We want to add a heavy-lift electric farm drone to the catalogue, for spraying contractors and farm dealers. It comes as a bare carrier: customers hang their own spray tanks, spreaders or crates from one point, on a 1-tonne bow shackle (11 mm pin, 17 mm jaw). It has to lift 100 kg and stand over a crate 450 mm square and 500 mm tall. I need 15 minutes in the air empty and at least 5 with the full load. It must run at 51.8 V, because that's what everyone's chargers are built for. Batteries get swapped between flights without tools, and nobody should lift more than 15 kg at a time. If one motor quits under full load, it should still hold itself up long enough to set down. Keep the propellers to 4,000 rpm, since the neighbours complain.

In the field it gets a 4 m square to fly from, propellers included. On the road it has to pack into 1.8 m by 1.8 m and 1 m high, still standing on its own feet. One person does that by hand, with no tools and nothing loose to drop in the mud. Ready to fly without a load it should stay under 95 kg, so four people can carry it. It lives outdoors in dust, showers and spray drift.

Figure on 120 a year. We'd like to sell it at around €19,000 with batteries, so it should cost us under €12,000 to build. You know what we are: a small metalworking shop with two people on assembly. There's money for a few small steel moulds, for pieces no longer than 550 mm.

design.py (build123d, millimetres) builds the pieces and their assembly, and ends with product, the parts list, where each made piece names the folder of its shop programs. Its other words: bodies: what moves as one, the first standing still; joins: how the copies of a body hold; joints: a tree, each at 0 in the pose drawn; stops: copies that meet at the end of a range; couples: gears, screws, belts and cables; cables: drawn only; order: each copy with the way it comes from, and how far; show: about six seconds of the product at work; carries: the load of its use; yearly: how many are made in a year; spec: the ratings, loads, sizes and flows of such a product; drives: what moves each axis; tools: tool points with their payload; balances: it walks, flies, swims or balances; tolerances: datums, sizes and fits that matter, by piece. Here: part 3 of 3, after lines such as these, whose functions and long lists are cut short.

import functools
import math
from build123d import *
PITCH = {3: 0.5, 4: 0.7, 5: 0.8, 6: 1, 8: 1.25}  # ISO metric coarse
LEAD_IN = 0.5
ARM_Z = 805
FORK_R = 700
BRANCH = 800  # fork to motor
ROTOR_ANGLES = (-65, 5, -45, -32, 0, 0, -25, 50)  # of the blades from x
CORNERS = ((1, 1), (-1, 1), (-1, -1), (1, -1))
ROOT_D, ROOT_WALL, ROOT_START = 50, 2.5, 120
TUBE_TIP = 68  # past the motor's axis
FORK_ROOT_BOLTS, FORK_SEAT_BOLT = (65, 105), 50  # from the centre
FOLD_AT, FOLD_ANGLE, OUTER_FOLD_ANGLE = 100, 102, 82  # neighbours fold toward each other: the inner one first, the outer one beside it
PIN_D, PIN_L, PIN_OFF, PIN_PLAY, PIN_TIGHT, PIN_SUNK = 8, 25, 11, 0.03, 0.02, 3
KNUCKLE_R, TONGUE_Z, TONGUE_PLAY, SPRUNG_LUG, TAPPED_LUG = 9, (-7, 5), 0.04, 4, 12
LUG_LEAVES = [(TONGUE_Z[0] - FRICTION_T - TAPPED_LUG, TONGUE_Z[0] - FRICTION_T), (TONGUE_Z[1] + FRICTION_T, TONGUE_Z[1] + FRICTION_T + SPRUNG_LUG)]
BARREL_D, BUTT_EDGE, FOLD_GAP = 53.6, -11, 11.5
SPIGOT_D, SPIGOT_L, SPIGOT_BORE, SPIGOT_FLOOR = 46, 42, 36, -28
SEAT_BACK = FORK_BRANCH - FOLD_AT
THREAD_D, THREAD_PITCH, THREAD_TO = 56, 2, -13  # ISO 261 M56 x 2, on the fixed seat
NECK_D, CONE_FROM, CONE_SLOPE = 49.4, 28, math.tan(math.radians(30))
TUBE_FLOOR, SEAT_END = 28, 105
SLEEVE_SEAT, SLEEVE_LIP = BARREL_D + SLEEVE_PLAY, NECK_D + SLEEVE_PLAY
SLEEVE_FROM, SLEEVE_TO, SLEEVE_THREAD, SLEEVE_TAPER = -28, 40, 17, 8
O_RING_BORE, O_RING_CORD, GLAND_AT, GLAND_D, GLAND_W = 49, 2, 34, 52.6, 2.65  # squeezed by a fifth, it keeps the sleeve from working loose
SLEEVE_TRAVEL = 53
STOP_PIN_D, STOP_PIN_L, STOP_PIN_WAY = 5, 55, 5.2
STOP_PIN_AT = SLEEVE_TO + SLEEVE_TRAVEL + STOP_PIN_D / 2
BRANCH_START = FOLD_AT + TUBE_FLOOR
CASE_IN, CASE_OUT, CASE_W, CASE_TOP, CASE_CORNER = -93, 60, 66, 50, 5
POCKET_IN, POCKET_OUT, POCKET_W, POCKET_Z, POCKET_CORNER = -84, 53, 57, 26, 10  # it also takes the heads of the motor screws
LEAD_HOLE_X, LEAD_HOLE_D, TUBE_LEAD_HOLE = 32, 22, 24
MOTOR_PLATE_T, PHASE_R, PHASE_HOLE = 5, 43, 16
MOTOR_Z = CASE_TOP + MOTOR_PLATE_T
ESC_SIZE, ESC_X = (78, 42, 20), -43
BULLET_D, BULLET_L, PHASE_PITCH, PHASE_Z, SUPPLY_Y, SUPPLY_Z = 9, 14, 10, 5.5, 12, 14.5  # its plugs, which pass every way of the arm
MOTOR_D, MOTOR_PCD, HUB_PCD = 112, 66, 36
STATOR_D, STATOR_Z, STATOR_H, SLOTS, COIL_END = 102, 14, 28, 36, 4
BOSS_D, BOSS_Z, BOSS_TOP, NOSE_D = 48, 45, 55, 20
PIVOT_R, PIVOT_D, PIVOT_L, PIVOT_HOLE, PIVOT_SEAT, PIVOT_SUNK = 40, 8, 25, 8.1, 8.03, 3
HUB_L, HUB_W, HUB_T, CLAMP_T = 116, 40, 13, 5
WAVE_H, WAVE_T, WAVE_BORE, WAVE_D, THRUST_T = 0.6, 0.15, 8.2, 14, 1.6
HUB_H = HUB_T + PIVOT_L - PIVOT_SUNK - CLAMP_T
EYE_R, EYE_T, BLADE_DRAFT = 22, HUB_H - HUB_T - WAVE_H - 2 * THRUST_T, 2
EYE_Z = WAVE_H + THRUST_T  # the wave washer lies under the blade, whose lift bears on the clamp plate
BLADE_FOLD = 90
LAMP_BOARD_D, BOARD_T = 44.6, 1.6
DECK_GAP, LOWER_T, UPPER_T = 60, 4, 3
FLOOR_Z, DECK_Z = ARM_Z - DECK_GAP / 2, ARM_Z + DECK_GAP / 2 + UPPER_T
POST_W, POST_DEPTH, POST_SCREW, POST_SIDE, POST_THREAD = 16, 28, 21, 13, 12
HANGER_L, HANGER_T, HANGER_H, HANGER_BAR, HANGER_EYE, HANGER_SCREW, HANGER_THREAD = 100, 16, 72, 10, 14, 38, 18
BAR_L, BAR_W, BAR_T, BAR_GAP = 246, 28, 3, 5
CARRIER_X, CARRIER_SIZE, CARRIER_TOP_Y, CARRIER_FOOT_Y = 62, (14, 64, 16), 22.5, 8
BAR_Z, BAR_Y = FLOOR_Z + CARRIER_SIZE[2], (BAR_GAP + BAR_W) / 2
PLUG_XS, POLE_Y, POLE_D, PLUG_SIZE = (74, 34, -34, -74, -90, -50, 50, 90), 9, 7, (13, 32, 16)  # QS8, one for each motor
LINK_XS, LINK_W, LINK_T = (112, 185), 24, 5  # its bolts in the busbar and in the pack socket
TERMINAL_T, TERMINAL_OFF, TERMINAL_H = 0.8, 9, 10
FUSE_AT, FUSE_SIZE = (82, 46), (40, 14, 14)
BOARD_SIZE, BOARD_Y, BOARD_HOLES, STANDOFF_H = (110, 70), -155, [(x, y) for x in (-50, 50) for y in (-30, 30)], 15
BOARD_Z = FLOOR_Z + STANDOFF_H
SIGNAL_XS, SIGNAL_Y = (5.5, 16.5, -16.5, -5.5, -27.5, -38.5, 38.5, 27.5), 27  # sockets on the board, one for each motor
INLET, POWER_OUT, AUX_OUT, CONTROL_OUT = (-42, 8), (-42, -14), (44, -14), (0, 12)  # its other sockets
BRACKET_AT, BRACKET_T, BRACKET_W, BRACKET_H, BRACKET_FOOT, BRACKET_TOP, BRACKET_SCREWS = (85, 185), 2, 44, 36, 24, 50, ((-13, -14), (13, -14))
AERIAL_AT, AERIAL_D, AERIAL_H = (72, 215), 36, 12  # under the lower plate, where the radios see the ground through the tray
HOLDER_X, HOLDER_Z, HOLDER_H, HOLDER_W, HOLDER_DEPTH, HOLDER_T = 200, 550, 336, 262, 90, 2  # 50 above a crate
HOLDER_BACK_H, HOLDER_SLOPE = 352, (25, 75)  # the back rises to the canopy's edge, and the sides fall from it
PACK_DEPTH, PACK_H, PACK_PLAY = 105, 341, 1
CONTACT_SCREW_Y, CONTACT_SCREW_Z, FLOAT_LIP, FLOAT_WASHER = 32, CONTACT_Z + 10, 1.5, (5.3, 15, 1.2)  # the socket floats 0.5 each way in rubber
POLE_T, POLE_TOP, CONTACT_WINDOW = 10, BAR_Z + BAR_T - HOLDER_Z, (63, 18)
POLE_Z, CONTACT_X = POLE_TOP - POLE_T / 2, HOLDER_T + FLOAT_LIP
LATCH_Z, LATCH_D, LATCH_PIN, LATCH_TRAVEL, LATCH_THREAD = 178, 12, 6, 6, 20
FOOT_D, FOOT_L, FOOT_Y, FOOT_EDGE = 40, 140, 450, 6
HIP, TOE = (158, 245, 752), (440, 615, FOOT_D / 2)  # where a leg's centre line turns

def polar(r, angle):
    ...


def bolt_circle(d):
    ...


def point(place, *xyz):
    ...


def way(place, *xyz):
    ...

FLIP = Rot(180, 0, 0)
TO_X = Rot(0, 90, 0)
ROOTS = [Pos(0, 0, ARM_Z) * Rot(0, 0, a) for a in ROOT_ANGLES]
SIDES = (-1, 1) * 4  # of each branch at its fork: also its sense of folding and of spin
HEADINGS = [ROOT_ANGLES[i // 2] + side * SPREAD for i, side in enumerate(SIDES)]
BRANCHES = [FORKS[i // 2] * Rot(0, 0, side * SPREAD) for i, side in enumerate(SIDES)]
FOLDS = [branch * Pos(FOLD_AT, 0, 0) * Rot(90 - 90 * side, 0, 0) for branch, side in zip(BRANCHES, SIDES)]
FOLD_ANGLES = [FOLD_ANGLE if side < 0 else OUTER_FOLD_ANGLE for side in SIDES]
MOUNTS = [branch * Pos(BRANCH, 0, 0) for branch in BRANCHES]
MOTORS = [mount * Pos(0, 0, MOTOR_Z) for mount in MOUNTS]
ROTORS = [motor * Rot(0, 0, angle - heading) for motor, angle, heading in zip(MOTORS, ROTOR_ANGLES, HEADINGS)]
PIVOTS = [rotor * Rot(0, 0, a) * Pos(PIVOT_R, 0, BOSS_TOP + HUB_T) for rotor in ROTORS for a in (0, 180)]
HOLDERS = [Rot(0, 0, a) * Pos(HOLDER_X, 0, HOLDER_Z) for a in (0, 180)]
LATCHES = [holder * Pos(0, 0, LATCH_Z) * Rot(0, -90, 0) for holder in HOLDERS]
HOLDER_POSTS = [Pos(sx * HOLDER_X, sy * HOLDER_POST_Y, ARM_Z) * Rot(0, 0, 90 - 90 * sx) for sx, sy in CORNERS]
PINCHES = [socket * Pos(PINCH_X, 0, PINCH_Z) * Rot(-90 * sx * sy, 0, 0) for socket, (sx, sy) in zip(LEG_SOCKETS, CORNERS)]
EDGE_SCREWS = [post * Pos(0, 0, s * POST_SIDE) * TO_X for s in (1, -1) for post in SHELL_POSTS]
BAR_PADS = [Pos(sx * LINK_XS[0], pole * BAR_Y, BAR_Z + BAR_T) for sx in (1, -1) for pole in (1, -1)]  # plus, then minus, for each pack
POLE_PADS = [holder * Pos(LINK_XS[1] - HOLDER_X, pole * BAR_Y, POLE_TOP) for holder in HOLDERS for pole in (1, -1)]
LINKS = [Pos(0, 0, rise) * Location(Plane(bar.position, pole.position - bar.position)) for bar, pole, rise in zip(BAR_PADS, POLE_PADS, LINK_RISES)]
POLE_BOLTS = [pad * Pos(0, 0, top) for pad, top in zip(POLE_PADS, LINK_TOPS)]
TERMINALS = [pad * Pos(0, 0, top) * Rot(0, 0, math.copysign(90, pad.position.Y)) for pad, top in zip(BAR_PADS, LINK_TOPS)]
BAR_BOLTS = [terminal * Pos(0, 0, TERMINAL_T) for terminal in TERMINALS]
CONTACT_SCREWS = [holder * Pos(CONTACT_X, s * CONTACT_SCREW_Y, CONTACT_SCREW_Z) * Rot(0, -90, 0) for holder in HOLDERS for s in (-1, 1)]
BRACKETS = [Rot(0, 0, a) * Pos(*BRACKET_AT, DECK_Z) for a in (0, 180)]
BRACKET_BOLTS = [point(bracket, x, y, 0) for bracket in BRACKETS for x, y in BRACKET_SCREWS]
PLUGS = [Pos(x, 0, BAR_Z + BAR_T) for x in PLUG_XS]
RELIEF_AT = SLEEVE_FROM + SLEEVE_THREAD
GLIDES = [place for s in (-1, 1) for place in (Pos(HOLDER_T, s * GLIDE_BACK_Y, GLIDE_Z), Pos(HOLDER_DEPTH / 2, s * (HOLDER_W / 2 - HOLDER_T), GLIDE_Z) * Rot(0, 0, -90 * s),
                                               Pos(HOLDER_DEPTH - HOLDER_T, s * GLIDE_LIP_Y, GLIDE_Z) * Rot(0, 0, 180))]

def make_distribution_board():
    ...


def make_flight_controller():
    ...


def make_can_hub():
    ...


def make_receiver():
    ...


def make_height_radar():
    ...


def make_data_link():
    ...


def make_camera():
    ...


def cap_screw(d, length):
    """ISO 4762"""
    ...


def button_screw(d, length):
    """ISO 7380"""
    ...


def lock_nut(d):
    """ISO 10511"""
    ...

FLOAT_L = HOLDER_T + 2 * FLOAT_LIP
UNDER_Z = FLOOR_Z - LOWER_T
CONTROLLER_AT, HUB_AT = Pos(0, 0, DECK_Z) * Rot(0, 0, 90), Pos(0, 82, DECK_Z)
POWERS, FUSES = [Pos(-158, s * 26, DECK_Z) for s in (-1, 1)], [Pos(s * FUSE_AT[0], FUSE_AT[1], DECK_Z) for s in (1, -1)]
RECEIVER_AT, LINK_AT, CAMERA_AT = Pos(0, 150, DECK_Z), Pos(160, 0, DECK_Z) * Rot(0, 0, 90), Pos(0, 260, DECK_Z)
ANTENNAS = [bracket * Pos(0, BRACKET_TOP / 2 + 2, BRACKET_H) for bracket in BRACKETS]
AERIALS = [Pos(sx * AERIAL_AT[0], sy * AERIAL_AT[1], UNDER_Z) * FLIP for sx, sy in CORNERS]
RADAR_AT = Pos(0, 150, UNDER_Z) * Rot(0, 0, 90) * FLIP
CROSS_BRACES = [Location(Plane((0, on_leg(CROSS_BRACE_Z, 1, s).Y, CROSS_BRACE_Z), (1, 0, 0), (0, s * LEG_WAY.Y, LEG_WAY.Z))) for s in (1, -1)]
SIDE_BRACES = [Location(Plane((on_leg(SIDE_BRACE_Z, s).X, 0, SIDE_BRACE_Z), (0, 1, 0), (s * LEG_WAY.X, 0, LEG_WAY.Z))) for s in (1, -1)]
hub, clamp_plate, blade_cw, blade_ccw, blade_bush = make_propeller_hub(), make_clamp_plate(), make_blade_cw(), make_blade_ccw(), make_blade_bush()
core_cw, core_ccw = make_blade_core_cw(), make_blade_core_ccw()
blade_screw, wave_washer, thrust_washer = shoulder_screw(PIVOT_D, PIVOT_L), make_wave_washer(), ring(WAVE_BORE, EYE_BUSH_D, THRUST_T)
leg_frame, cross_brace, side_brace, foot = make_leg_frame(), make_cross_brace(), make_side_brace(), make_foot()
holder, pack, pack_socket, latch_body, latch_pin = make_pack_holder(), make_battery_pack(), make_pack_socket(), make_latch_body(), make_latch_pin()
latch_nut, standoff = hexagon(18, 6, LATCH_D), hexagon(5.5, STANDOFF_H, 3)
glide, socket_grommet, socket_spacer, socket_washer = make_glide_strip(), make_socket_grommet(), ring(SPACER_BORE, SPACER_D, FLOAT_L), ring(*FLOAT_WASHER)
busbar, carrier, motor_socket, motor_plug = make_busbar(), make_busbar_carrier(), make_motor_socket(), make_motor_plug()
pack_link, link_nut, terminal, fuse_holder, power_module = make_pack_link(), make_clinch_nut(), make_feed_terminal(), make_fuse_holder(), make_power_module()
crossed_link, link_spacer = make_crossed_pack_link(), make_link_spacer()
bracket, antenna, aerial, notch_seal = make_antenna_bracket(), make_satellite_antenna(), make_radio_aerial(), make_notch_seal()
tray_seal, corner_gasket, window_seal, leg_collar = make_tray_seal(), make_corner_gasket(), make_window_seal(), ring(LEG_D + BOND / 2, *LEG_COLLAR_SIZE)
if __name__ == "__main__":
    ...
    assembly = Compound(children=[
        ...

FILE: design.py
        *[rotor * Pos(0, 0, BOSS_TOP) * hub for rotor in ROTORS],  # Propeller hub
        *[rotor * Pos(0, 0, BOSS_TOP + HUB_H) * clamp_plate for rotor in ROTORS],  # Clamp plate
        *[rotor * Pos(x, y, BOSS_TOP + HUB_H + CLAMP_T) * cap_screw(5, 45) for rotor in ROTORS for x, y in bolt_circle(HUB_PCD)],  # Hub screw, thread lock
        *[pivot * Pos(0, 0, z) * thrust_washer for z in (WAVE_H, EYE_Z + EYE_T) for pivot in PIVOTS],  # Thrust washer
        *[pivot * Pos(0, 0, EYE_Z) * blade_cw for j, pivot in enumerate(PIVOTS) if SIDES[j // 2] < 0],  # Propeller blade CW
        *[pivot * Pos(0, 0, EYE_Z) * blade_ccw for j, pivot in enumerate(PIVOTS) if SIDES[j // 2] > 0],  # Propeller blade CCW
        *[pivot * Pos(0, 0, EYE_Z) * core_cw for j, pivot in enumerate(PIVOTS) if SIDES[j // 2] < 0],  # Blade core CW
        *[pivot * Pos(0, 0, EYE_Z) * core_ccw for j, pivot in enumerate(PIVOTS) if SIDES[j // 2] > 0],  # Blade core CCW
        *[pivot * Pos(0, 0, EYE_Z) * blade_bush for pivot in PIVOTS],  # Blade bush
        *[pivot * wave_washer for pivot in PIVOTS],  # Wave washer
        *[pivot * Pos(0, 0, -PIVOT_SUNK) * blade_screw for pivot in PIVOTS],  # Pivot screw, thread lock
        *[Rot(0, 0, a) * leg_frame for a in (0, 180)],  # Leg frame
        *[place * cross_brace for place in CROSS_BRACES],  # Cross brace
        *[place * side_brace for place in SIDE_BRACES],  # Side brace
        *[Pos(sx * TOE[0], sy * FOOT_Y, TOE[2]) * turn * foot for turn in (Location(), FLIP) for sx, sy in CORNERS],  # Foot
        *[place * holder for place in HOLDERS],  # Pack holder
        *[place * Pos(HOLDER_T, 0, s * POST_SIDE) * TO_X * button_screw(5, 12) for place in HOLDER_POSTS for s in (-1, 1)],  # Holder screw, thread lock
        *[place * window_seal for place in HOLDERS],  # Window seal
        *[place * pack_socket for place in HOLDERS],  # Pack socket
        *[place * socket_grommet for place in CONTACT_SCREWS],  # Socket grommet
        *[place * socket_spacer for place in CONTACT_SCREWS],  # Socket spacer
        *[place * Pos(0, 0, FLOAT_L) * socket_washer for place in CONTACT_SCREWS],  # Socket washer
        *[place * Pos(0, 0, FLOAT_L + FLOAT_WASHER[2]) * button_screw(5, 16) for place in CONTACT_SCREWS],  # Socket screw, thread lock
        *[place * strip * glide for place in HOLDERS for strip in GLIDES],  # Glide strip
        *[place * latch_body for place in LATCHES],  # Latch body
        *[place * latch_pin for place in LATCHES],  # Latch pin
        *[place * FLIP * Pos(0, 0, HOLDER_T) * latch_nut for place in LATCHES],  # Latch nut
        *[place * pack for place in HOLDERS],  # Battery pack
        *[Pos(s * CARRIER_X, 0, FLOOR_Z) * carrier for s in (-1, 1)],  # Busbar carrier
        *[Pos(sx * CARRIER_X, sy * CARRIER_FOOT_Y, UNDER_Z) * FLIP * cap_screw(4, 12) for sx, sy in CORNERS],  # Carrier screw, thread lock
        *[Rot(0, 0, a) * Pos(0, BAR_Y, BAR_Z) * busbar for a in (0, 180)],  # Busbar
        *[Pos(sx * CARRIER_X, sy * CARRIER_TOP_Y, BAR_Z + BAR_T) * cap_screw(4, 12) for sx, sy in CORNERS],  # Carrier screw, thread lock
        *[place * motor_socket for place in PLUGS],  # Motor socket
        *[place * Pos(0, 0, PLUG_SIZE[2]) * motor_plug for place in PLUGS],  # Motor plug
        *[place * pack_link for place in LINKS[:2]],  # Pack link
        *[place * crossed_link for place in LINKS[2:]],  # Crossed pack link
        *[place * link_spacer for place in (POLE_PADS[3], BAR_PADS[3])],  # Link spacer
        *[place * cap_screw(6, 16) for place in POLE_BOLTS[:3] + BAR_BOLTS[:3]],  # Link bolt, thread lock
        *[place * cap_screw(6, 25) for place in (POLE_BOLTS[3], BAR_BOLTS[3])],  # Long link bolt, thread lock
        *[place * FLIP * Pos(0, 0, BAR_T) * link_nut for place in BAR_PADS],  # Link nut
        *[place * terminal for place in TERMINALS],  # Feed terminal
        *[place * fuse_holder for place in FUSES],  # Fuse holder
        *[Pos(x, BOARD_Y + y, FLOOR_Z) * standoff for x, y in BOARD_HOLES],  # Standoff
        *[Pos(x, BOARD_Y + y, UNDER_Z) * FLIP * button_screw(3, 8) for x, y in BOARD_HOLES],  # Board screw, thread lock
        Pos(0, BOARD_Y, BOARD_Z) * make_distribution_board(),  # Distribution board-1
        *[Pos(x, BOARD_Y + y, BOARD_Z + BOARD_T) * button_screw(3, 8) for x, y in BOARD_HOLES],  # Board screw, thread lock
        CONTROLLER_AT * make_flight_controller(),  # Flight controller-1
        *[place * power_module for place in POWERS],  # Power module
        HUB_AT * make_can_hub(),  # CAN hub-1
        RECEIVER_AT * make_receiver(),  # Receiver-1
        LINK_AT * make_data_link(),  # Data link-1
        RADAR_AT * make_height_radar(),  # Height radar-1
        CAMERA_AT * make_camera(),  # Camera-1
        *[place * bracket for place in BRACKETS],  # Antenna bracket
        *[Pos(p.X, p.Y, DECK_Z + BRACKET_T) * cap_screw(4, 12) for p in BRACKET_BOLTS],  # Bracket screw
        *[Pos(p.X, p.Y, DECK_Z - UPPER_T) * FLIP * lock_nut(4) for p in BRACKET_BOLTS],  # Bracket nut
        *[place * antenna for place in ANTENNAS],  # Satellite antenna
        *[place * aerial for place in AERIALS],  # Radio aerial
    ])


# ---------------------------------------------------------------- product

ABOVE, BELOW = Vector(0, 0, 1), Vector(0, 0, -1)
EIGHT = range(8)
ANODISED, BLACK, GREY, ORANGE = "black anodised", "black paint", "#b4b7bc paint", "#ea4420 plastic"
ALUMINIUM, HARD_ALUMINIUM = "aluminium 6061-T6", "aluminium 7075-T6"
MOTOR = "frameless brushless outrunner motor, stator 102 x 28, 95 KV, 14S, sensorless, 9.8 N m, 14 N m peak"
LATCH = "index plunger M12x1.5, pin 6, travel 6, with rest position"
LOCKED, PATCHED = ", thread lock", ", nylon patch"


def of(name, k, each=1):
    """The copies of a piece that belong to unit k, which has so many of them."""
    return [f"{name}-{k * each + n + 1}" for n in range(each)]


def every(name, count):
    return of(name, 0, count)


def one(name, k):
    return f"{name}-{k + 1}"


def blade_of(j, name="Propeller blade"):
    i = j // 2
    return one(f"{name} " + ("CW" if SIDES[i] < 0 else "CCW"), i // 2 * 2 + j % 2)


def seat_of(i):
    return one("Moving seat" if SIDES[i] < 0 else "Outer moving seat", i // 2)


def put(copies, source=None, travel=None, **more):
    return {"put": [copies] if isinstance(copies, str) else copies, **({"from": source, "travel": travel} if travel else {}), **more}


def made(folder, material, finish, **more):
    return {"folder": folder, "material": material, "finish": finish, **more}


def unit(name, grams, material="ABS", finish="black plastic", **more):
    return {"bought": name, "grams": grams, "material": material, "finish": finish, **more}


def standard(name, finish="stainless steel"):
    return {"bought": name, "finish": finish}


def thread(male, d, pitch, start, end):
    return {"male": male, "d": d, "pitch": pitch, "from": start, "to": end}


SHOULDER_SCREW = unit("shoulder screw 8 x 25, M6, ISO 7379, 12.9, zinc flake", 17, "alloy steel 12.9", "zinc steel", threads=[thread(True, 6, PITCH[6], (0, 0, -2.6), (0, 0, -11))])
MEMBRANE = unit("self-adhesive vent membrane, ePTFE on polyester, 58 x 34", 0.4, "fabric", "black fabric", flexible=True)
PIECES = {
    "Lower plate": made("lower_plate", HARD_ALUMINIUM, ANODISED),
    "Upper plate": made("upper_plate", HARD_ALUMINIUM, ANODISED),
    "Root socket": made("root_socket", ALUMINIUM, ANODISED),
    "Nut plate": made("nut_plate", HARD_ALUMINIUM, ANODISED),
    "Post": made("post", ALUMINIUM, ANODISED),
    "Leg socket": made("leg_socket", ALUMINIUM, ANODISED),
    "Load hanger": made("load_hanger", HARD_ALUMINIUM, ANODISED),
    "Canopy": made("canopy", "ASA", ORANGE),
    "Tray": made("tray", "ASA", ORANGE),
    "Seam gasket": made("seam_gasket", "foam", "black rubber"),  # this and the collar are closed-cell EPDM
    "Corner gasket": made("corner_gasket", "foam", "black rubber"),
    "Arm collar": made("arm_collar", "foam", "black rubber"),
    "Root tube": made("root_tube", HARD_ALUMINIUM, ANODISED),
    "Fork": made("fork", ALUMINIUM, ANODISED),
    "Fixed seat": made("fixed_seat", HARD_ALUMINIUM, ANODISED, threads=[thread(True, THREAD_D, THREAD_PITCH, (SEAT_BACK, 0, 0), (THREAD_TO, 0, 0))]),
    "Moving seat": made("moving_seat", HARD_ALUMINIUM, ANODISED),
    "Outer moving seat": made("outer_moving_seat", HARD_ALUMINIUM, ANODISED),
    "Lock sleeve": made("lock_sleeve", HARD_ALUMINIUM, ANODISED, threads=[thread(False, THREAD_D, THREAD_PITCH, (SLEEVE_FROM, 0, 0), (RELIEF_AT, 0, 0))]),
    "Branch tube": made("branch_tube", HARD_ALUMINIUM, ANODISED),
    "Controller case": made("controller_case", ALUMINIUM, ANODISED),
    "Clamp cap": made("clamp_cap", ALUMINIUM, ANODISED),
    "Motor plate": made("motor_plate", HARD_ALUMINIUM, ANODISED),
    "Motor base": made("motor_base", ALUMINIUM, ANODISED),
    "Bell cap": made("bell_cap", ALUMINIUM, ANODISED),
    "Motor shaft": made("motor_shaft", "stainless steel 420", "stainless steel"),
    "Bearing spacer": made("bearing_spacer", "stainless steel 303", "stainless steel"),
    "Propeller hub": made("propeller_hub", HARD_ALUMINIUM, ANODISED),
    "Clamp plate": made("clamp_plate", HARD_ALUMINIUM, ANODISED),
    "Propeller blade CW": made("blade_cw", "PA6-CF30", "#34363a plastic"),
    "Propeller blade CCW": made("blade_ccw", "PA6-CF30", "#34363a plastic"),
    "Blade core CW": made("blade_core_cw", "PA6-CF30", "#34363a plastic"),
    "Blade core CCW": made("blade_core_ccw", "PA6-CF30", "#34363a plastic"),
    "Blade bush": made("blade_bush", "stainless steel 303", "stainless steel"),
    "Lamp lens": made("lamp_lens", "PC", "#38d8a4 plastic"),
    "Lamp board": made("lamp_board", "FR4", "white plastic"),
    "Leg frame": made("leg_frame", ALUMINIUM, BLACK),
    "Cross brace": made("cross_brace", ALUMINIUM, BLACK),
    "Side brace": made("side_brace", ALUMINIUM, BLACK),
    "Foot": made("foot", "rubber EPDM", "black rubber"),
    "Pack holder": made("pack_holder", "aluminium 5052-H32", GREY),
    "Busbar": made("busbar", "copper", BLACK),
    "Link spacer": made("link_spacer", "copper", "tin"),
    "Busbar carrier": made("busbar_carrier", "phenolic laminate", "brown plastic"),
    "Distribution board": made("distribution_board", "FR4", "green plastic"),
    "Antenna bracket": made("antenna_bracket", "aluminium 5052-H32", ANODISED),
    "Motor stator": unit(MOTOR, 750, "electrical steel", "copper"),
    "Motor rotor": unit(MOTOR, 335, "steel", BLACK),
    "Speed controller": unit("brushless speed controller (ESC) 145 A 65 V, sensorless, potted, with 6 mm bullet sockets and 12 V lamp output", 150, "aluminium", BLACK),
    "Battery pack": unit("lithium battery pack 14S 51.8 V 42 Ah, with BMS protection, fuse, thermistor, CAN and anti-spark switch", 13500, "PC", "#b4b7bc plastic"),
    "Pack socket": unit("keyed blade battery connector, 2 poles of 2 blades, 600 A, with CAN pins and M6 bolt terminals", 290, "copper",  # plated copper in a nylon body
                        threads=[thread(False, 5, PITCH[5], *[(CONTACT_X + x, s * CONTACT_SCREW_Y, CONTACT_SCREW_Z) for x in (0, POST_THREAD)]) for s in (-1, 1)]
                        + [thread(False, 6, PITCH[6], *[(LINK_XS[1] - HOLDER_X, s * BAR_Y, POLE_TOP - z) for z in (0, POLE_T)]) for s in (-1, 1)]),
    "Motor socket": unit("QS8 keyed power connector socket, 2 poles, 150 A, brass solder tails", 18, "brass", "yellow plastic"),  # brass contacts in a nylon shell
    "Motor plug": unit("QS8 keyed power connector plug, 2 poles, 150 A", 20, "PA6", "yellow plastic"),
    "Pack link": unit("flexible laminated copper connector 24 x 5, 120 mm2, 600 A, tinned, sleeved, M6 holes 73 apart", 100, "copper", "tin"),
    "Crossed pack link": unit("flexible laminated copper connector 20 x 6, 120 mm2, 600 A, tinned, sleeved, M6 holes 80 apart", 100, "copper", "tin"),
    "Feed terminal": unit("crimp ring terminal M6, bent upright, 0.5-1.5 mm2", 1.2, "copper", "tin"),
    "Fuse holder": unit("sealed in-line fuse holder with a ceramic fuse 6.3 x 32, 5 A 250 V DC, breaking 10 kA", 14, "PA6"),
    "Flight controller": unit("flight controller with three IMU sensors, two barometers and two power inputs, 5.3 V 3 W", 87, "aluminium", "dark grey paint"),
    "Power module": unit("power module, 14S in, two outputs 5.3 V 3 A", 41),
    "CAN hub": unit("CAN hub 12 V, 8 ports", 45),
    "Receiver": unit("radio receiver 2.4 GHz, 12 channels, 5 V 0.7 W", 17),
    "Data link": unit("data and video radio link 12 V 5 W, with its fan", 110),
    "Height radar": unit("height radar sensor 24 GHz, CAN, 12 V 1.5 W", 60),
    "Camera": unit("flight camera 12 V 1 W", 25),
    "Satellite antenna": unit("RTK GNSS antenna and receiver for moving-baseline heading, CAN, 1 W", 40),
    "Radio aerial": unit("low-profile radio antenna 2.4 GHz for a metal ground plane, self-adhesive, with coax lead", 18),
    "Latch body": unit(LATCH, 16, "zinc steel", "zinc steel", threads=[thread(True, LATCH_D, 1.5, (0, 0, -1), (0, 0, -LATCH_THREAD))]),
    "Latch pin": unit(LATCH, 16, "steel pin, blackened, with a pa6 knob", "black"),
    "Latch nut": standard("ISO4035 M12x1.5"),
    "Bearing outer ring": {"bought": "BEARING 6002"},  # sealed on both sides
    "Bearing inner ring": {"bought": "BEARING 6002"},
    "Shaft circlip": unit("shaft circlip DIN 471 15 x 1, groove 14.3 x 1.1", 0.7, "spring steel", "blackened spring steel"),
    "Pivot screw" + LOCKED: SHOULDER_SCREW,
    "Wave washer": unit("wave spring washer 8 x 14 x 0.15, for 8 mm shaft, 25 N", 0.12, "stainless spring steel 301", "stainless steel", flexible=True),
    "Thrust washer": unit("thrust washer 8.2 x 16 x 1.6", 1.8, "stainless steel", "stainless steel"),
    "Fold screw" + LOCKED: SHOULDER_SCREW,
    "Fold spring": unit("five nested disc springs DIN 2093 A, 16 x 8.2 x 0.9, 5050 N", 5.3, "spring steel", "blackened spring steel"),
    "Friction washer": unit("friction washer 8.2 x 18 x 1, ground, in thicknesses graded by 0.02", 0.3, "phenolic laminate", "brown plastic"),
    "Fold liner": unit("plastic liner tube 17.9 x 15.9 x 19.5", 1.2, "PA6"),
    "Sleeve O-ring": standard(f"ORING {O_RING_BORE}x{O_RING_CORD}", "black rubber"),
    "Stop pin": standard(f"ISO2338 {STOP_PIN_D}x{STOP_PIN_L}"),
    "Shell grommet": unit("rubber grommet for a 10 mm hole, 2.5 mm panel, with a 7.5 mm foot", 1.5, "rubber", "#ea4420 rubber", flexible=True),
    "Lead grommet": unit("rubber grommet bush for a 16 mm hole, 5 mm panel", 0.7, "rubber", "black rubber", flexible=True),
    "Case bush": unit("rubber grommet bush for a 22 mm hole, 10 mm long", 1.2, "rubber", "black rubber", flexible=True),
    "Tube bush": unit("rubber grommet bush for a 45 mm tube bore, 10 mm long", 2.6, "rubber", "black rubber", flexible=True),
    "Socket grommet": unit("rubber grommet for a 10 mm hole, 2 mm panel", 0.5, "rubber", "black rubber", flexible=True),

    "Socket spacer": unit("spacer sleeve 5.3 x 7 x 5", 0.7, "stainless steel", "stainless steel"),
    "Socket washer": unit("large washer ISO 7093, 5.3 x 15 x 1.2", 1.5, "stainless steel", "stainless steel"),
    "Glide strip": unit("self-adhesive nylon wear strip 10 x 0.8, 300 long", 2.7, "PA6"),
    "Notch seal": unit("closed-cell EPDM sponge cord 4.5, 540 long", 3, "foam", "black rubber", flexible=True),
    "Tray seal": unit("closed-cell EPDM sponge cord 4.5, 485 long", 2.7, "foam", "black rubber", flexible=True),
    "Hanger seal": unit("EPDM rubber sheet 124 x 40 x 2, with a slot 99 x 15", 8, "rubber", "black rubber", flexible=True),
    "Leg collar": unit("closed-cell EPDM foam ring 25 x 39 x 15", 1.6, "foam", "black rubber", flexible=True),
    "Window seal": unit("closed-cell EPDM foam pad 64 x 19 x 3.5, with two slots 24 x 10 and a 4 mm hole", 0.4, "foam", "black rubber", flexible=True),
    "Left vent membrane": MEMBRANE,
    "Right vent membrane": MEMBRANE,
    "Camera window": unit("self-adhesive clear film, 32 x 32", 0.4, "PET", "clear", flexible=True),
    "Shell spacer": unit("spacer sleeve 5.3 x 7 x 12", 1.6, "stainless steel", "stainless steel"),
    "Standoff": unit("brass hexagon spacer M3 x 15, tapped through", 2.6, "brass", "brass", threads=[thread(False, 3, PITCH[3], (0, 0, z), (0, 0, STANDOFF_H / 2)) for z in (0, STANDOFF_H)]),
    "Root bolt" + LOCKED: standard("ISO4762 M6x75", "zinc steel"),  # class 10.9, tightened to 10 N m
    "Pinch bolt": standard("ISO4762 M6x25"),
    "Pinch nut": standard("ISO10511 M6"),
    "Tie screw" + LOCKED: standard("ISO4762 M4x20"),
    "Link bolt" + LOCKED: standard("ISO4762 M6x16"),
    "Long link bolt" + LOCKED: standard("ISO4762 M6x25"),
    "Link nut": standard("CLINCH M6", "zinc steel"),
    "Fork bolt": standard("ISO4762 M5x65"),
    "Fork nut": standard("ISO10511 M5"),
    "Shell screw" + PATCHED: standard("ISO7380 M5x20", "blackened steel"),
    "Carrier screw" + LOCKED: standard("ISO4762 M4x12"),
    "Bracket screw": standard("ISO4762 M4x12"),
    "Bracket nut": standard("ISO10511 M4"),
    "Frame screw" + LOCKED: standard("ISO7380 M5x12"),
    "Holder screw" + LOCKED: standard("ISO7380 M5x12"),
    "Socket screw" + LOCKED: standard("ISO7380 M5x16"),
    "Board screw" + LOCKED: standard("ISO7380 M3x8"),
    "Hanger screw" + LOCKED: standard("ISO4762 M8x20"),
    "Clamp screw" + LOCKED: standard("ISO4762 M5x25"),
    "Locating screw" + LOCKED: standard("ISO4762 M5x8"),
    "Plate screw" + LOCKED: standard("ISO4762 M4x12"),
    "Motor screw" + LOCKED: standard("ISO7380 M5x12"),
    "Hub screw" + LOCKED: standard("ISO4762 M5x45"),
}

ON_BRANCH = {"Stop pin": 1, "Branch tube": 1, "Controller case": 1, "Clamp cap": 1, "Clamp screw" + LOCKED: 4, "Locating screw" + LOCKED: 1,
             "Speed controller": 1, "Case bush": 1, "Lamp board": 1, "Lamp lens": 1, "Motor plate": 1, "Lead grommet": 1, "Plate screw" + LOCKED: 4, "Motor screw" + LOCKED: 4,
             "Motor base": 1, "Motor stator": 1, "Bearing outer ring": 2}
ON_ROTOR = {"Bearing inner ring": 2, "Bearing spacer": 1, "Motor rotor": 1, "Bell cap": 1, "Motor shaft": 1, "Shaft circlip": 1, "Propeller hub": 1, "Clamp plate": 1,
            "Hub screw" + LOCKED: 4, "Wave washer": 2, "Pivot screw" + LOCKED: 2}
SLEEVE_TURN = SLEEVE_TRAVEL / THREAD_PITCH * 360  # its thread lets go after 15 mm, and from there it need not turn to go back
BODIES, JOINS, JOINTS, STOPS, COUPLES, DRIVES = {"frame": ["Lower plate-1"]}, [], [], [], [], []


def stowed(i):
    """The hub set across its branch, and both blades laid back along it."""
    return {f"rotor {i + 1}": (HEADINGS[i] + 90 - ROTOR_ANGLES[i] + 180) % 360 - 180, f"blade {i + 1}a": BLADE_FOLD, f"blade {i + 1}b": -BLADE_FOLD}


for i in EIGHT:
    branch, rotor, lock, fold = f"branch {i + 1}", f"rotor {i + 1}", f"sleeve {i + 1}", f"fold {i + 1}"
    BODIES[branch] = [seat_of(i), one("Fold liner", i + 8), one("Friction washer", 2 * i)] + [copy for name, each in ON_BRANCH.items() for copy in of(name, i, each)]
    BODIES[rotor] = [copy for name, each in ON_ROTOR.items() for copy in of(name, i, each)] + of("Thrust washer", i, 2) + of("Thrust washer", i + 8, 2)
    BODIES[lock] = of("Lock sleeve", i) + of("Sleeve O-ring", i)
    # Screwed onto the fixed seat, the sleeve locks the branch open; thread and cone are anodised and greased.
    JOINTS += [{"name": fold, "type": "hinge", "on": "frame", "moves": branch, "at": point(FOLDS[i], 0, PIN_OFF, 0), "axis": way(FOLDS[i], 0, 0, 1),
                "range": [0, FOLD_ANGLES[i]], "after": {f"{lock}.turn": SLEEVE_TURN, **stowed(i)}, "holds_by": [one("Friction washer", 2 * i), one("Fixed seat", i)]},
               {"name": lock, "type": "turn-slide", "on": branch, "moves": lock, "at": FOLDS[i].position, "axis": way(FOLDS[i], 1, 0, 0),
                "range": [0, SLEEVE_TRAVEL], "holds_by": [one("Sleeve O-ring", i), seat_of(i)]},
               {"name": rotor, "type": "hinge", "on": branch, "moves": rotor, "at": point(MOTORS[i], 0, 0, STATOR_Z + STATOR_H / 2), "axis": ABOVE}]
    COUPLES += [{"follows": f"{lock}.slide", "drive": f"{lock}.turn", "ratio": THREAD_PITCH / 360, "between": [one("Lock sleeve", i), one("Fixed seat", i)]}]
    STOPS += [{"joint": fold, "at": at, "between": [seat_of(i), one("Fixed seat", i)]} for at in (0, FOLD_ANGLES[i])]
    STOPS += [{"joint": f"{lock}.slide", "at": at, "between": [one("Lock sleeve", i), copy]} for at, copy in ((0, seat_of(i)), (SLEEVE_TRAVEL, one("Stop pin", i)))]
    # 34 kgf at 4000 rpm and 14 N m; a hover takes 4.4 N m empty, and 9.6 N m for the seven minutes that the packs last with 100 kg
    DRIVES += [{"joint": rotor, "by": [one("Motor stator", i), one("Motor rotor", i)], "rated": 9.8, "peak": 14, "speed": 4000 * 6, "brake": False}]
    for j, letter in ((2 * i, "a"), (2 * i + 1, "b")):
        blade = f"blade {i + 1}{letter}"
        BODIES[blade] = skin, core, bush = [blade_of(j), blade_of(j, "Blade core"), one("Blade bush", j)]
        JOINTS += [{"name": blade, "type": "hinge", "on": rotor, "moves": blade, "at": point(PIVOTS[j], 0, 0, EYE_Z + EYE_T / 2), "axis": ABOVE,
                    "range": [-BLADE_FOLD, BLADE_FOLD], "holds_by": [one("Thrust washer", j), one("Blade bush", j)]}]
        STOPS += [{"joint": blade, "at": at, "between": [blade_of(j), one("Propeller hub", i)]} for at in (-BLADE_FOLD, BLADE_FOLD)]
        JOINS += [[one("Bearing outer ring", j), one("Motor base", i), "glue"], [one("Bearing inner ring", j), one("Motor shaft", i), "press"]]
        JOINS += [[core, bush, "overmould"], [skin, core, "overmould"], [skin, bush, "overmould"]]
    # Rubber bushes and the plug's contacts grip by their own spring, and the controller and lamp are bedded in silicone that peels off
    JOINS += [[one(a, i), one(b, i), how] for a, b, how in (
        ("Fold liner", "Fixed seat", "glue"), ("Clamp cap", "Branch tube", "clamp"),
        ("Speed controller", "Controller case", "glue"), ("Lamp lens", "Branch tube", "glue"), ("Lamp board", "Branch tube", "glue"), ("Lead grommet", "Motor plate", "press"),
        ("Motor stator", "Motor base", "glue"), ("Motor rotor", "Bell cap", "glue"), ("Motor shaft", "Bell cap", "press"), ("Shaft circlip", "Motor shaft", "snap"),
        ("Case bush", "Controller case", "press"), ("Motor plug", "Motor socket", "press"))]
    JOINS += [[one("Branch tube", i), seat_of(i), "glue"], [one("Stop pin", i), seat_of(i), "press"], [one("Fold liner", i + 8), seat_of(i), "glue"],
              [one("Friction washer", 2 * i), seat_of(i), "glue"]]
    JOINS += [[one("Fixed seat", i), one("Fork", i // 2), "glue"]]  # an arm is bonded in a jig that holds its pivots upright
    JOINS += [[one("Motor socket", i), bar, "solder"] for bar in every("Busbar", 2)]
for k in range(4):
    JOINS += [[one("Root tube", k), one("Fork", k), "glue"], [one("Arm collar", k), one("Root tube", k), "glue"], [one("Tube bush", k), one("Root tube", k), "press"]]
    # A root tube is held by its cross bolt; four more bolts squeeze the socket's halves on it through the plates
    frame = "Leg frame-1" if CORNERS[k][0] > 0 else "Leg frame-2"
    JOINS += [[one("Leg socket", k), frame, "clamp"], [one("Foot", k), frame, "glue"], [one("Foot", k + 4), frame, "glue"]]
    JOINS += [[one("Leg collar", k), frame, "glue"], [one("Corner gasket", k), "Tray-1", "glue"]]
    JOINS += [[one("Link nut", k), one("Busbar", k % 2), "press"], [one("Radio aerial", k), "Lower plate-1", "glue"]]
for k in range(2):
    pack, latch = f"pack {k + 1}", f"latch {k + 1}"
    BODIES[pack], BODIES[latch] = of("Battery pack", k), of("Latch pin", k)
    JOINTS += [{"name": latch, "type": "slide", "on": "frame", "moves": latch, "at": LATCHES[k].position, "axis": way(LATCHES[k], 0, 0, 1), "range": [0, LATCH_TRAVEL]},
               {"name": pack, "type": "slide", "on": "frame", "moves": pack, "at": point(HOLDERS[k], PACK_DEPTH / 2, 0, PACK_H / 2), "axis": ABOVE,
                "range": [0, HOLDER_BACK_H], "after": {latch: LATCH_TRAVEL}, "comes_out": True, "holds_by": [one("Latch pin", k), one("Battery pack", k)]}]
    STOPS += [{"joint": pack, "at": 0, "between": [one("Battery pack", k), one("Pack holder", k)]}]
    JOINS += [[one("Side brace", k), one("Leg frame", k), "weld"], [one("Seam gasket", k), "Tray-1", "glue"]]  # TIG
    JOINS += [[one("Cross brace", k), frame, "weld"] for frame in every("Leg frame", 2)]
    JOINS += [[strip, one("Pack holder", k), "glue"] for strip in of("Glide strip", k, len(GLIDES))]
    JOINS += [[one("Notch seal", k), "Canopy-1", "glue"], [one("Satellite antenna", k), one("Antenna bracket", k), "glue"]]
    JOINS += [[one("Tray seal", k), "Tray-1", "glue"], [one("Window seal", k), one("Pack holder", k), "press"]]
FILMS = ["Left vent membrane-1", "Right vent membrane-1", "Camera window-1"]
JOINS += [[copy, "Canopy-1", "glue"] for copy in FILMS]
ON_DECK = ["Flight controller-1", "CAN hub-1", "Receiver-1", "Data link-1", "Camera-1"] + every("Power module", 2) + every("Fuse holder", 2)
JOINS += [[copy, "Upper plate-1", "glue"] for copy in ON_DECK]  # these, the radar and the antennas are on double-sided foam tape
JOINS += [["Height radar-1", "Lower plate-1", "glue"], ["Hanger seal-1", "Tray-1", "glue"]]
JOINS += [["Link spacer-2", "Busbar-2", "solder"]]  # sweated on with the motor sockets, over a screw in its nut

# Order of assembly
OUTWARD = [way(root, 1, 0, 0) for root in ROOTS]
ALONG = [way(branch, 1, 0, 0) for branch in BRANCHES]
SHELL_MOUNT = ("Shell grommet", "Shell spacer")
ACROSS = [way(fold, 0, 0, 1) for fold in FOLDS]
ORDER = []
for i in EIGHT:
    # Each bearing is pressed on by its inner ring, and its outer ring slides into the base.
    lower, upper = ([one("Bearing outer ring", j), one("Bearing inner ring", j)] for j in (2 * i, 2 * i + 1))
    ORDER += [{"group": f"bell {i + 1}", "steps": [put(one("Bell cap", i)), put(one("Motor shaft", i), ABOVE, 65), put(upper, BELOW, 50),
                                                   put(one("Bearing spacer", i), BELOW, 40), put(one("Motor rotor", i), BELOW, 50)]},
              {"group": f"motor {i + 1}", "steps": [
                  put(one("Motor base", i)), put(one("Motor stator", i), ABOVE, 40), put(f"@bell {i + 1}", ABOVE, 50), put(lower, BELOW, 20), put(one("Shaft circlip", i), BELOW, 10),
                  put(one("Motor plate", i), BELOW, 10), put(one("Lead grommet", i), BELOW, 10), put(of("Motor screw" + LOCKED, i, 4), BELOW, 15)]},
              {"group": f"knuckle {i + 1}", "steps": [put(seat_of(i)), put(one("Fold liner", i + 8), -ALONG[i], 35), put(one("Friction washer", 2 * i), -ACROSS[i], 25)]},
              {"group": f"sleeve {i + 1}", "steps": [put(one("Lock sleeve", i)), put(one("Sleeve O-ring", i), ALONG[i], 10)]}]
    ORDER += [{"group": f"blade {j + 1}", "steps": [put(one("Blade bush", j)), put(blade_of(j, "Blade core"), ABOVE, 20), put(blade_of(j), ABOVE, 20)]} for j in (2 * i, 2 * i + 1)]
for k, out in enumerate(OUTWARD):
    pair = (2 * k, 2 * k + 1)
    ORDER += [{"group": f"arm {k + 1}", "steps": [
        put(one("Fork", k)), put(one("Root tube", k), -out, 90), *[put(one("Fixed seat", i), ALONG[i], 50) for i in pair],
        put(of("Fork bolt", k, 4), ABOVE, 70), put(of("Fork nut", k, 4), BELOW, 12), put(one("Arm collar", k), -out, 240), put(one("Tube bush", k), -out, 15),
        *[step for i in pair for step in (
            put(one("Fold liner", i), ALONG[i], 40), put(f"@knuckle {i + 1}", ALONG[i], 25),
            put(one("Friction washer", 2 * i + 1), way(FOLDS[i], 0, 1, 0), 30),  # the thickest grade that slides in under the thin lug
            put(one("Fold spring", i), ACROSS[i], 20), put(one("Fold screw" + LOCKED, i), ACROSS[i], 50),
            put(one("Branch tube", i), ALONG[i], 85), put(f"@sleeve {i + 1}", ALONG[i], BRANCH), put(one("Stop pin", i), ABOVE, 60))]]},
        {"group": f"leg socket {k + 1}", "steps": [  # its bolt is drawn up once the gear is in
            put(one("Leg socket", k)), put(one("Pinch nut", k), way(PINCHES[k], 0, 0, -1), 15), put(one("Pinch bolt", k), way(PINCHES[k], 0, 0, 1), 40)]}]
LINK_STEPS = ([put(every("Pack link", 2), ABOVE, 10), put(of("Link bolt" + LOCKED, 0, 2), ABOVE, 20)],
              [put(["Crossed pack link-1", "Link spacer-1"], ABOVE, 10), put("Crossed pack link-2", ABOVE, 10),
               put([one("Link bolt" + LOCKED, 2), one("Long link bolt" + LOCKED, 0)], ABOVE, 30)])
for k, holder in enumerate(HOLDERS):
    out = way(holder, 1, 0, 0)
    ORDER += [{"group": f"holder {k + 1}", "steps": [
        put(one("Pack holder", k)), *[put(copy, way(holder * strip, 1, 0, 0), 20) for copy, strip in zip(of("Glide strip", k, len(GLIDES)), GLIDES)],
        put(of("Socket grommet", k, 2), -out, 10), put(of("Socket spacer", k, 2), -out, 10), put(one("Window seal", k), out, 20), put(one("Pack socket", k), out, 125),
        put(of("Socket washer", k, 2), -out, 10), put(of("Socket screw" + LOCKED, k, 2), -out, 20), *LINK_STEPS[k]]}]
ORDER += [
    {"group": "busbars", "steps": [put(every("Busbar", 2)), put(every("Link nut", 4), BELOW, 10), put(every("Motor socket", 8) + ["Link spacer-2"], ABOVE, 10)]},
    {"group": "deck", "steps": [put("Upper plate-1"), put(every("Antenna bracket", 2), ABOVE, 10), put(every("Bracket screw", 4), ABOVE, 15), put(every("Bracket nut", 4), BELOW, 12)]},
    {"group": "tray", "steps": [put("Tray-1"), put(every("Seam gasket", 2) + every("Corner gasket", 4), ABOVE, 10), put("Hanger seal-1", ABOVE, 20),
                                *[put(one("Tray seal", k), way(holder, 1, 0, -1), 20) for k, holder in enumerate(HOLDERS)],
                                *[put(one(name, n), way(EDGE_SCREWS[n], 0, 0, -1), 15) for name in SHELL_MOUNT for n in range(4, 8)]]},
    {"group": "canopy", "steps": [put("Canopy-1"), *[put(one(name, n), way(EDGE_SCREWS[n], 0, 0, -1), 15) for name in SHELL_MOUNT for n in range(4)],
                                  put(FILMS[:2], BELOW, 20), put(FILMS[2], (0, -1, 0), 20), *[put(one("Notch seal", k), way(holder, 1, 0, 1), 20) for k, holder in enumerate(HOLDERS)]]},
    {"group": "gear", "steps": [
        put(every("Leg frame", 2)),
        *[put(one(name, k), way(place, 0, 0, -1), 100) for name, places in (("Side brace", SIDE_BRACES), ("Cross brace", CROSS_BRACES)) for k, place in enumerate(places)],
        put(of("Foot", 0, 4), ABOVE, 20), put(of("Foot", 1, 4), BELOW, 20), put(every("Leg collar", 4), ABOVE, 85)]},
    put("Lower plate-1"),
    *[put(f"@leg socket {k + 1}", ABOVE, 20) for k in range(4)],
    put(every("Post", 8) + of("Root socket", 0, 4) + every("Busbar carrier", 2) + every("Standoff", 4), ABOVE, 20),
    put(every("Nut plate", 4), BELOW, 10),
    put(of("Frame screw" + LOCKED, 0, 16) + of("Tie screw" + LOCKED, 0, 8) + of("Carrier screw" + LOCKED, 0, 4) + of("Board screw" + LOCKED, 0, 4), BELOW, 25),
    put(["Load hanger-1", "Height radar-1"] + every("Radio aerial", 4), BELOW, 20),
    put(every("Hanger screw" + LOCKED, 2), ABOVE, 25),
    put("@busbars", ABOVE, 30),
    put("Distribution board-1", ABOVE, 20),
    put(of("Carrier screw" + LOCKED, 1, 4) + of("Board screw" + LOCKED, 1, 4), ABOVE, 15),
    *[step for k in range(4) for step in (put(f"@arm {k + 1}", ABOVE, 70), put(one("Root socket", k + 4), ABOVE, 40), put(of("Tie screw" + LOCKED, k + 4, 2), ABOVE, 45))],
    put("@deck", ABOVE, 20),
    put(of("Frame screw" + LOCKED, 1, 16) + every("Root bolt" + LOCKED, 20), ABOVE, 80),
    # A holder brings its socket and links with it; they are bolted to the busbars through the deck's windows.
    *[put(f"@holder {k + 1}", way(holder, 1, 0, 0), 110) for k, holder in enumerate(HOLDERS)],
    *[put(of("Holder screw" + LOCKED, k, 2), way(post, 1, 0, 0), 15) for k, post in enumerate(HOLDER_POSTS)],
    put(every("Feed terminal", 4), ABOVE, 45),
    put(of("Link bolt" + LOCKED, 1, 3) + of("Long link bolt" + LOCKED, 1), ABOVE, 60),
    put("@tray", BELOW, 270),
    *[put(one("Shell screw" + PATCHED, n), way(EDGE_SCREWS[n], 0, 0, 1), 25) for n in range(4, 8)],
    *[put([one("Latch body", k), one("Latch pin", k)], way(latch, 0, 0, 1), 30) for k, latch in enumerate(LATCHES)],
    *[put(one("Latch nut", k), way(latch, 0, 0, -1), 30) for k, latch in enumerate(LATCHES)],
    put("@gear", BELOW, 300),
    put(every("Controller case", 8), ABOVE, 60),
    put(every("Clamp cap", 8), BELOW, 30),
    put(every("Locating screw" + LOCKED, 8) + every("Clamp screw" + LOCKED, 32), BELOW, 30),  # each case is set level before it is clamped
    put(every("Speed controller", 8) + every("Case bush", 8), ABOVE, 40),
    *[put(one(name, i), ALONG[i], 15) for name in ("Lamp board", "Lamp lens") for i in EIGHT],
    *[put(f"@motor {i + 1}", ABOVE, 20) for i in EIGHT],
    put(every("Plate screw" + LOCKED, 32), ABOVE, 15),
    put(ON_DECK + every("Satellite antenna", 2), ABOVE, 20),
    put(every("Motor plug", 8), ABOVE, 60),
    put("@canopy", ABOVE, 100),
    *[put(one("Shell screw" + PATCHED, n), way(EDGE_SCREWS[n], 0, 0, 1), 25) for n in range(4)],
    put(every("Propeller hub", 8), ABOVE, 10),
    put(every("Wave washer", 16), ABOVE, 20),
    put(of("Thrust washer", 0, 16), ABOVE, 20),
    *[put(f"@blade {j + 1}", ABOVE, 20) for j in range(16)],
    put(of("Thrust washer", 1, 16), ABOVE, 10),
    put(every("Clamp plate", 8), ABOVE, 10),
    put(every("Hub screw" + LOCKED, 32) + every("Pivot screw" + LOCKED, 16), ABOVE, 50),
    # A pack's ramp presses its latch aside.
    *[put(one("Battery pack", k), ABOVE, HOLDER_BACK_H + 10, aside={one("Latch pin", k): way(latch, 0, 0, LATCH_TRAVEL)}) for k, latch in enumerate(LATCHES)],
]

# Rails and what hangs on them
#   51.8 V, 190 A in an empty hover, 590 A with 100 kg and 1040 A at full thrust: two packs -> pack sockets (600 A each) -> 120 mm2 links -> busbars (plus at +y, minus at -y)
#     Packs and sockets are alike and stand back to back: the links at +x run straight, and those at -x cross.
#   51.8 V, 75 A each with 100 kg and 130 A at full thrust: busbars -> motor socket and plug -> 8 AWG pair in the tubes -> bullet plugs -> speed controller (145 A)
#     -> bullet plugs -> three 8 AWG phase leads -> stator. An arm's leads come ready made and are drawn in from the root, their bullet plugs first.
#   51.8 V, 1 A: feed terminals at +x -> 5 A fuse -> distribution board -> first power module -> 5.3 V, 3 A -> flight controller -> receiver
#   51.8 V, 0.3 A: feed terminals at -x -> 5 A fuse -> second power module -> 5.3 V, 3 A -> the flight controller's second input
#   12 V, 0.8 A: converter on the distribution board -> CAN hub -> height radar, both satellite antennas, data link with its fan -> camera
#   Heading comes from the two satellite antennas, 457 mm apart: no compass works beside these currents. Each pack reports its current and charge to the CAN hub.
#   Receiver and data link each have one aerial ahead and one behind, under the lower plate.
#   12 V, 40 mA each: speed controller -> lamp board
#   Throttle: flight controller -> distribution board -> three-core lead beside each power pair -> speed controller; 10 ohms in each ground core keep the motor's current out of it
#   The leads of a branch run in a braided sleeve through its fold, and those on the deck are tied down
#   There are no brakes, encoders or stop button: the radio disarms the motors, and the packs' own switches cut the supply.
WORLD, BOARD = Location(), Pos(0, BOARD_Y, BOARD_Z + BOARD_T)
AHEAD, BACK, LEFT, RIGHT = (1, 0, 0), (-1, 0, 0), (0, 1, 0), (0, -1, 0)
RED, DARK, WHITE = "red rubber", "black rubber", "white rubber"


def via(place, xyz, direction, body="frame"):
    return [body, point(place, *xyz), way(place, *direction).normalized()]


def cable(d, finish, *through):
    return {"d": d, "finish": finish, "through": list(through)}


SLACK_TURNS, SLACK_PITCH, SLACK_R = 2.25, 240, 15.5


def slack(i, start):
    """Loose turns in the branch, which give the 25 mm that the fold draws out; start: the lead's angle in the bundle."""
    side, turns = SIDES[i], []
    for k in range(1, round(4 * SLACK_TURNS) + 1):
        y, z = polar(SLACK_R, start + 90 * k)
        turns += [via(BRANCHES[i], (FOLD_AT + SEAT_END + k * SLACK_PITCH / 4, -side * y, -z), (SLACK_PITCH / (2 * math.pi), side * z, -y), f"branch {i + 1}")]
    return turns


def through_arm(i, beside, z):
    """From the root tube's mouth, past the cross bolts and through the fork and the fold; beside: how far from the tubes' middle."""
    side, root, branch, body = SIDES[i], ROOTS[i // 2], BRANCHES[i], f"branch {i + 1}"
    inner = -side * (21 - beside)
    return [via(root, (ROOT_START, side * beside, z), AHEAD), via(root, (FORK_R - FORK_ROOT_BOLTS[0], side * beside, z), AHEAD),
            via(root, (FORK_R - 20, side * (beside - 4), z), AHEAD), via(branch, (FORK_SEAT_BOLT, inner, z), AHEAD),
            via(branch, (FOLD_AT + SPIGOT_FLOOR, inner + side * 2, z), AHEAD), via(branch, (BRANCH_START + 5, inner + side * 2, z), AHEAD, body),
            via(branch, (FOLD_AT + STOP_PIN_AT, inner, z), AHEAD, body)]


CABLES = []
ESC_FACE = ESC_X + ESC_SIZE[0] / 2
for i in EIGHT:
    mount, body, ahead = MOUNTS[i], f"branch {i + 1}", 1 if i < 4 else -1
    for pole, colour in ((1, RED), (-1, DARK)):
        lay = -pole * SIDES[i]  # the lead's place in the bundle, from which plus comes out at +y of every controller
        CABLES += [cable(6, colour, via(PLUGS[i], (3.2 * pole, ahead * PLUG_SIZE[1] / 2, 1.5 * PLUG_SIZE[2]), (0, ahead, 0)), *through_arm(i, 10, 3.2 * lay),
                         *slack(i, -13 * lay), via(mount, (LEAD_HOLE_X - 21, 4 * pole, -6), AHEAD, body), via(mount, (LEAD_HOLE_X, 5 * pole, 17), ABOVE, body),
                         via(mount, (ESC_FACE + BULLET_L, SUPPLY_Y * pole, POCKET_Z + SUPPLY_Z), BACK, body))]
    socket = via(BOARD, (SIGNAL_XS[i], SIGNAL_Y, 6), ABOVE)
    over = [via(WORLD, (SIGNAL_XS[i], y, DECK_Z - UPPER_T - 5), LEFT) for y in (-90, 20)] if i < 4 else [via(WORLD, (SIGNAL_XS[i] * 1.15, -100, ARM_Z + 12), LEFT),
                                                                                                    via(ROOTS[i // 2], (ROOT_START - 22, SIDES[i] * 15.5, 2), AHEAD)]
    CABLES += [cable(3, WHITE, socket, *over, *through_arm(i, 15.5, 0), *slack(i, 34), via(mount, (LEAD_HOLE_X - 20, 0, 4), AHEAD, body),
                     *[via(mount, (LEAD_HOLE_X - 7, 0, z), ABOVE, body) for z in (17, 28)], *[via(mount, (x, 0, POCKET_Z + SUPPLY_Z), BACK, body) for x in (12, ESC_FACE)])]
    for k, colour in zip((-1, 0, 1), (RED, DARK, "yellow rubber")):
        dx, dy = polar(3.6, 180 - 120 * k)
        CABLES += [cable(6, colour, via(mount, (ESC_FACE + BULLET_L, k * PHASE_PITCH, POCKET_Z + PHASE_Z), AHEAD, body),
                         *[via(mount, (PHASE_R + dx, dy, z), ABOVE, body) for z in (CASE_TOP, MOTOR_Z + STATOR_Z - COIL_END)])]
    CABLES += [cable(2.4, DARK, via(mount, (ESC_FACE, 17, 35), AHEAD, body), via(mount, (28, 16, 38), AHEAD, body), via(mount, (LEAD_HOLE_X + 7, 2, 26), BELOW, body),
                     via(mount, (LEAD_HOLE_X + 7, 1, 16), BELOW, body), via(mount, (55, 0, 0), AHEAD, body), via(mount, (TUBE_TIP, 0, 0), AHEAD, body))]  # two cores
DECK = Pos(0, 0, DECK_Z)
FEEDS = [via(terminal, (TERMINAL_OFF, 0, TERMINAL_H), ABOVE) for terminal in TERMINALS]
FUSE_END, FUSE_MIDDLE = FUSE_SIZE[0] / 2, FUSE_SIZE[2] / 2
PAST_LINKS = ([via(HOLDERS[0], (-22, 0, POLE_Z), BACK), via(WORLD, (135, 0, ARM_Z + 8), (-1, 0, 0.5))],  # a pack's CAN lead rises between straight links, and over crossed ones
              [via(HOLDERS[1], (-10, 0, POLE_Z + 14), ABOVE), via(HOLDERS[1], (-26, 0, POLE_Z + 30), BACK), via(WORLD, (-135, 0, ARM_Z + 15), (1, 0, 0.2))])
for k, s in enumerate((1, -1)):
    CABLES += [cable(2.6, RED, FEEDS[2 * k], via(DECK, (s * 113, 27, -2), ABOVE), via(DECK, (s * 116, 37, 9), LEFT), via(FUSES[k], (s * FUSE_END, 0, FUSE_MIDDLE), (-s, 0, 0))),
               cable(3, WHITE, via(HOLDERS[k], (CONTACT_X, 0, POLE_Z), BACK), *PAST_LINKS[k],
                     via(DECK, (s * 114, 0, -2), (-s, 0, 2)), via(DECK, (s * 80, 22, 22), (-s, 1, 0)), via(DECK, (s * 56, 62, 16), (-s * 0.3, 1, 0)),
                     via(HUB_AT, (s * 32, s * 4.2, 7), (-s, 0, 0)))]
CABLES += [
    cable(2.6, RED, via(FUSES[0], (-FUSE_END, 0, FUSE_MIDDLE), BACK), via(DECK, (44, 26, 8), RIGHT), via(DECK, (28, -100, 24), (-1, -2, 0)), via(DECK, (-26, -140, 14), (-2, -1, -1)),
          via(BOARD, (INLET[0] + 2.5, INLET[1], 10), BELOW)),
    cable(2.6, DARK, FEEDS[1], via(DECK, (108, -26, 2), (-1, 0, 2)), via(DECK, (32, -103, 24), (-1, -1, 0)), via(DECK, (-30, -144, 14), (-2, -1, -1)),
          via(BOARD, (INLET[0] - 2.5, INLET[1], 10), BELOW)),
    cable(2.6, RED, via(FUSES[1], (FUSE_END, 0, FUSE_MIDDLE), AHEAD), via(DECK, (-50, 35, 10), RIGHT), via(DECK, (-66, 26, 12), BACK), via(POWERS[1], (29, 9, 6.5), BACK)),
    cable(2.6, DARK, FEEDS[3], via(DECK, (-112, -22, 0), (0, 1, 2)), via(DECK, (-110, 16, 14), LEFT), via(POWERS[1], (29, 5.5, 6.5), BACK)),
]
CABLES += [  # multicore leads of the avionics
    cable(4, DARK, via(BOARD, (*POWER_OUT, 7), ABOVE), via(DECK, (-40, -160, 0), ABOVE), via(DECK, (-45, -125, 22), (-0.3, 1, 0)), via(DECK, (-95, -54, 8), (-0.6, 1, 0)), via(POWERS[0], (29, -7, 6.5), BACK)),
    cable(4, WHITE, via(POWERS[0], (29, 7, 6.5), AHEAD), via(DECK, (-55, -48, 8), (1, -1, 0)), via(DECK, (-28, -60, 9), AHEAD), via(CONTROLLER_AT, (-38, 13.5, 9), AHEAD)),
    cable(4, WHITE, via(POWERS[1], (29, -7, 6.5), AHEAD), via(DECK, (-50, 20, 6), AHEAD), via(DECK, (-38, 38, 8), LEFT), via(DECK, (-26, 51, 9), AHEAD), via(CONTROLLER_AT, (38, 13.5, 9), BACK)),
    cable(5, WHITE, via(BOARD, (*CONTROL_OUT, 6), ABOVE), via(DECK, (0, -143, -8), ABOVE), via(DECK, (0, -112, 12), LEFT), via(CONTROLLER_AT, (-38, -4.5, 9), AHEAD)),
    cable(4, DARK, via(BOARD, (*AUX_OUT, 7), ABOVE), via(DECK, (42, -160, 0), ABOVE), via(DECK, (44, -125, 20), LEFT), via(DECK, (52, 50, 16), LEFT), via(HUB_AT, (32, -12.7, 7), BACK)),
    cable(3, WHITE, via(CONTROLLER_AT, (38, 4.5, 9), AHEAD), via(DECK, (-17, 54, 14), BACK), via(DECK, (-36, 52, 14), BACK), via(DECK, (-46, 60, 9), LEFT), via(HUB_AT, (-32, -12.7, 7), AHEAD)),
    cable(3, WHITE, via(RECEIVER_AT, (27.5, -7.7, 6), AHEAD), via(DECK, (42, 125, 14), RIGHT), via(DECK, (22, 72, 22), RIGHT), via(CONTROLLER_AT, (38, -13.5, 9), BACK)),
    cable(4, DARK, via(HUB_AT, (32, -4.2, 7), AHEAD), via(DECK, (105, 62, 16), AHEAD), via(LINK_AT, (37, 16.7, 10), BACK)),
    cable(3, DARK, via(CAMERA_AT, (0, -12, 14), RIGHT), via(DECK, (45, 170, 20), (0.6, -1, 0)), via(DECK, (130, 95, 16), (1, -1, 0)), via(LINK_AT, (37, 0, 10), BACK)),
    cable(3, DARK, via(HUB_AT, (32, 12.7, 7), AHEAD), via(DECK, (50, 115, 16), LEFT), via(DECK, (48, 195, 38), LEFT), via(ANTENNAS[0], (-22, 0, 4), AHEAD)),
    cable(3, DARK, via(HUB_AT, (-32, 12.7, 7), BACK), via(DECK, (-56, 72, 28), RIGHT), via(DECK, (-48, -195, 38), RIGHT), via(ANTENNAS[1], (-22, 0, 4), AHEAD)),
    cable(3, DARK, via(HUB_AT, (-32, 4.2, 7), BACK), via(DECK, (-52, 58, 22), RIGHT), via(DECK, (-48, 22, -4), BELOW), via(WORLD, (-25, 50, ARM_Z - 5), (1, 2, -1)),
          via(WORLD, (-4, 85, FLOOR_Z - 4), (0.3, 2, -1)), via(RADAR_AT, (-32, 0, 6), AHEAD)),
]
TO_RADIOS = ([via(DECK, (52, 165, 10), (0.4, -1, 0)), via(DECK, (165, 90, 12), (0.6, -1, 0)), via(LINK_AT, (37, -16.7, 10), BACK)],
             [via(DECK, (-40, 175, 8), RIGHT), via(RECEIVER_AT, (-27.5, 7.7, 6), AHEAD)],
             [via(DECK, (-33, -100, 30), LEFT), via(DECK, (-42, 122, 18), LEFT), via(RECEIVER_AT, (-27.5, -7.7, 6), AHEAD)],
             [via(DECK, (60, -140, 12), (1, 1, 0)), via(DECK, (140, -75, 12), (1, 2, 0)), via(LINK_AT, (-37, 0, 10), AHEAD)])
for (sx, sy), place, onward in zip(CORNERS, AERIALS, TO_RADIOS):  # coax, up through the windows of both plates
    CABLES += [cable(2.5, DARK, via(place, (-sx * AERIAL_D / 2, 0, 6), (-sx, 0, 0)), via(WORLD, (sx * 34, sy * 218, FLOOR_Z), ABOVE), via(DECK, (sx * 28, sy * 206, -2), (0, -sy, 3)), *onward)]

# The sleeve fits the moving seat closely, and the knuckle keeps both seats on one axis
BARREL_FIT, NECK_FIT = CONE_FROM - LEAD_IN, SLEEVE_TO - LEAD_IN
SEAT_FITS = {"features": [{"at": (BARREL_FIT, -BARREL_D / 2, 0), "size": "h7"}, {"at": (NECK_FIT, -NECK_D / 2, 0), "size": "h7"},
                          {"at": (0, PIN_OFF, 0), "size": "H7", "position": 0.05}, {"at": (PIN_D, PIN_OFF, TONGUE_Z[0]), "place": 0.03}]}
TOLERANCES = {
    "Lock sleeve": {"features": [{"at": (BARREL_FIT, SLEEVE_SEAT / 2, 0), "size": "H7"}, *[{"at": (x, SLEEVE_LIP / 2, 0), "size": "H7"} for x in (GLAND_AT - LEAD_IN, NECK_FIT)]]},
    "Fixed seat": {"features": [{"at": (0, PIN_OFF, sum(LUG_LEAVES[1]) / 2), "size": "H7", "position": 0.05}, {"at": (-PIN_D, PIN_OFF, LUG_LEAVES[0][1]), "place": 0.03}]},
    "Moving seat": SEAT_FITS,
    "Outer moving seat": SEAT_FITS,
}

SHOW_TURNS = 6
product = {
    "name": "Heavy-lift agricultural octocopter drone",
    "yearly": 120,
    "pieces": PIECES,
    "bodies": BODIES,
    "joins": JOINS,
    "joints": JOINTS,
    "stops": STOPS,
    "couples": COUPLES,
    "drives": DRIVES,
    "tools": [{"on": "Load hanger-1", "at": [0, 0, UNDER_Z - HANGER_H + HANGER_BAR], "payload_kg": 100}],
    "carries": [{"on": ["Load hanger-1"], "newtons": 1000}],
    "balances": True,  # it flies
    "cables": CABLES,
    "order": ORDER,
    "tolerances": TOLERANCES,
    "show": [
        {"light": True, "seconds": 0.3},
        {"move": {f"rotor {i + 1}": stowed(i)[f"rotor {i + 1}"] + SIDES[i] * 360 * SHOW_TURNS for i in EIGHT}, "seconds": 3, "steady": True},
        {"move": {**{f"sleeve {i + 1}.turn": SLEEVE_TURN for i in EIGHT}, **{name: angle for i in EIGHT for name, angle in stowed(i).items() if name.startswith("blade")}}, "seconds": 1.2},
        {"move": {f"fold {i + 1}": FOLD_ANGLE for i in EIGHT if SIDES[i] < 0}, "seconds": 1},
        {"move": {f"fold {i + 1}": OUTER_FOLD_ANGLE for i in EIGHT if SIDES[i] > 0}, "seconds": 1},
    ],
    "spec": {"grams": 76000, "volts": 51.8, "run_hours": 0.25, "use": "aircraft, outdoor", "rpm": 4000,
             "loads": [{"on": "Propeller hub-1", "newtons": 343, "way": [0, 0, 1]}]},
}
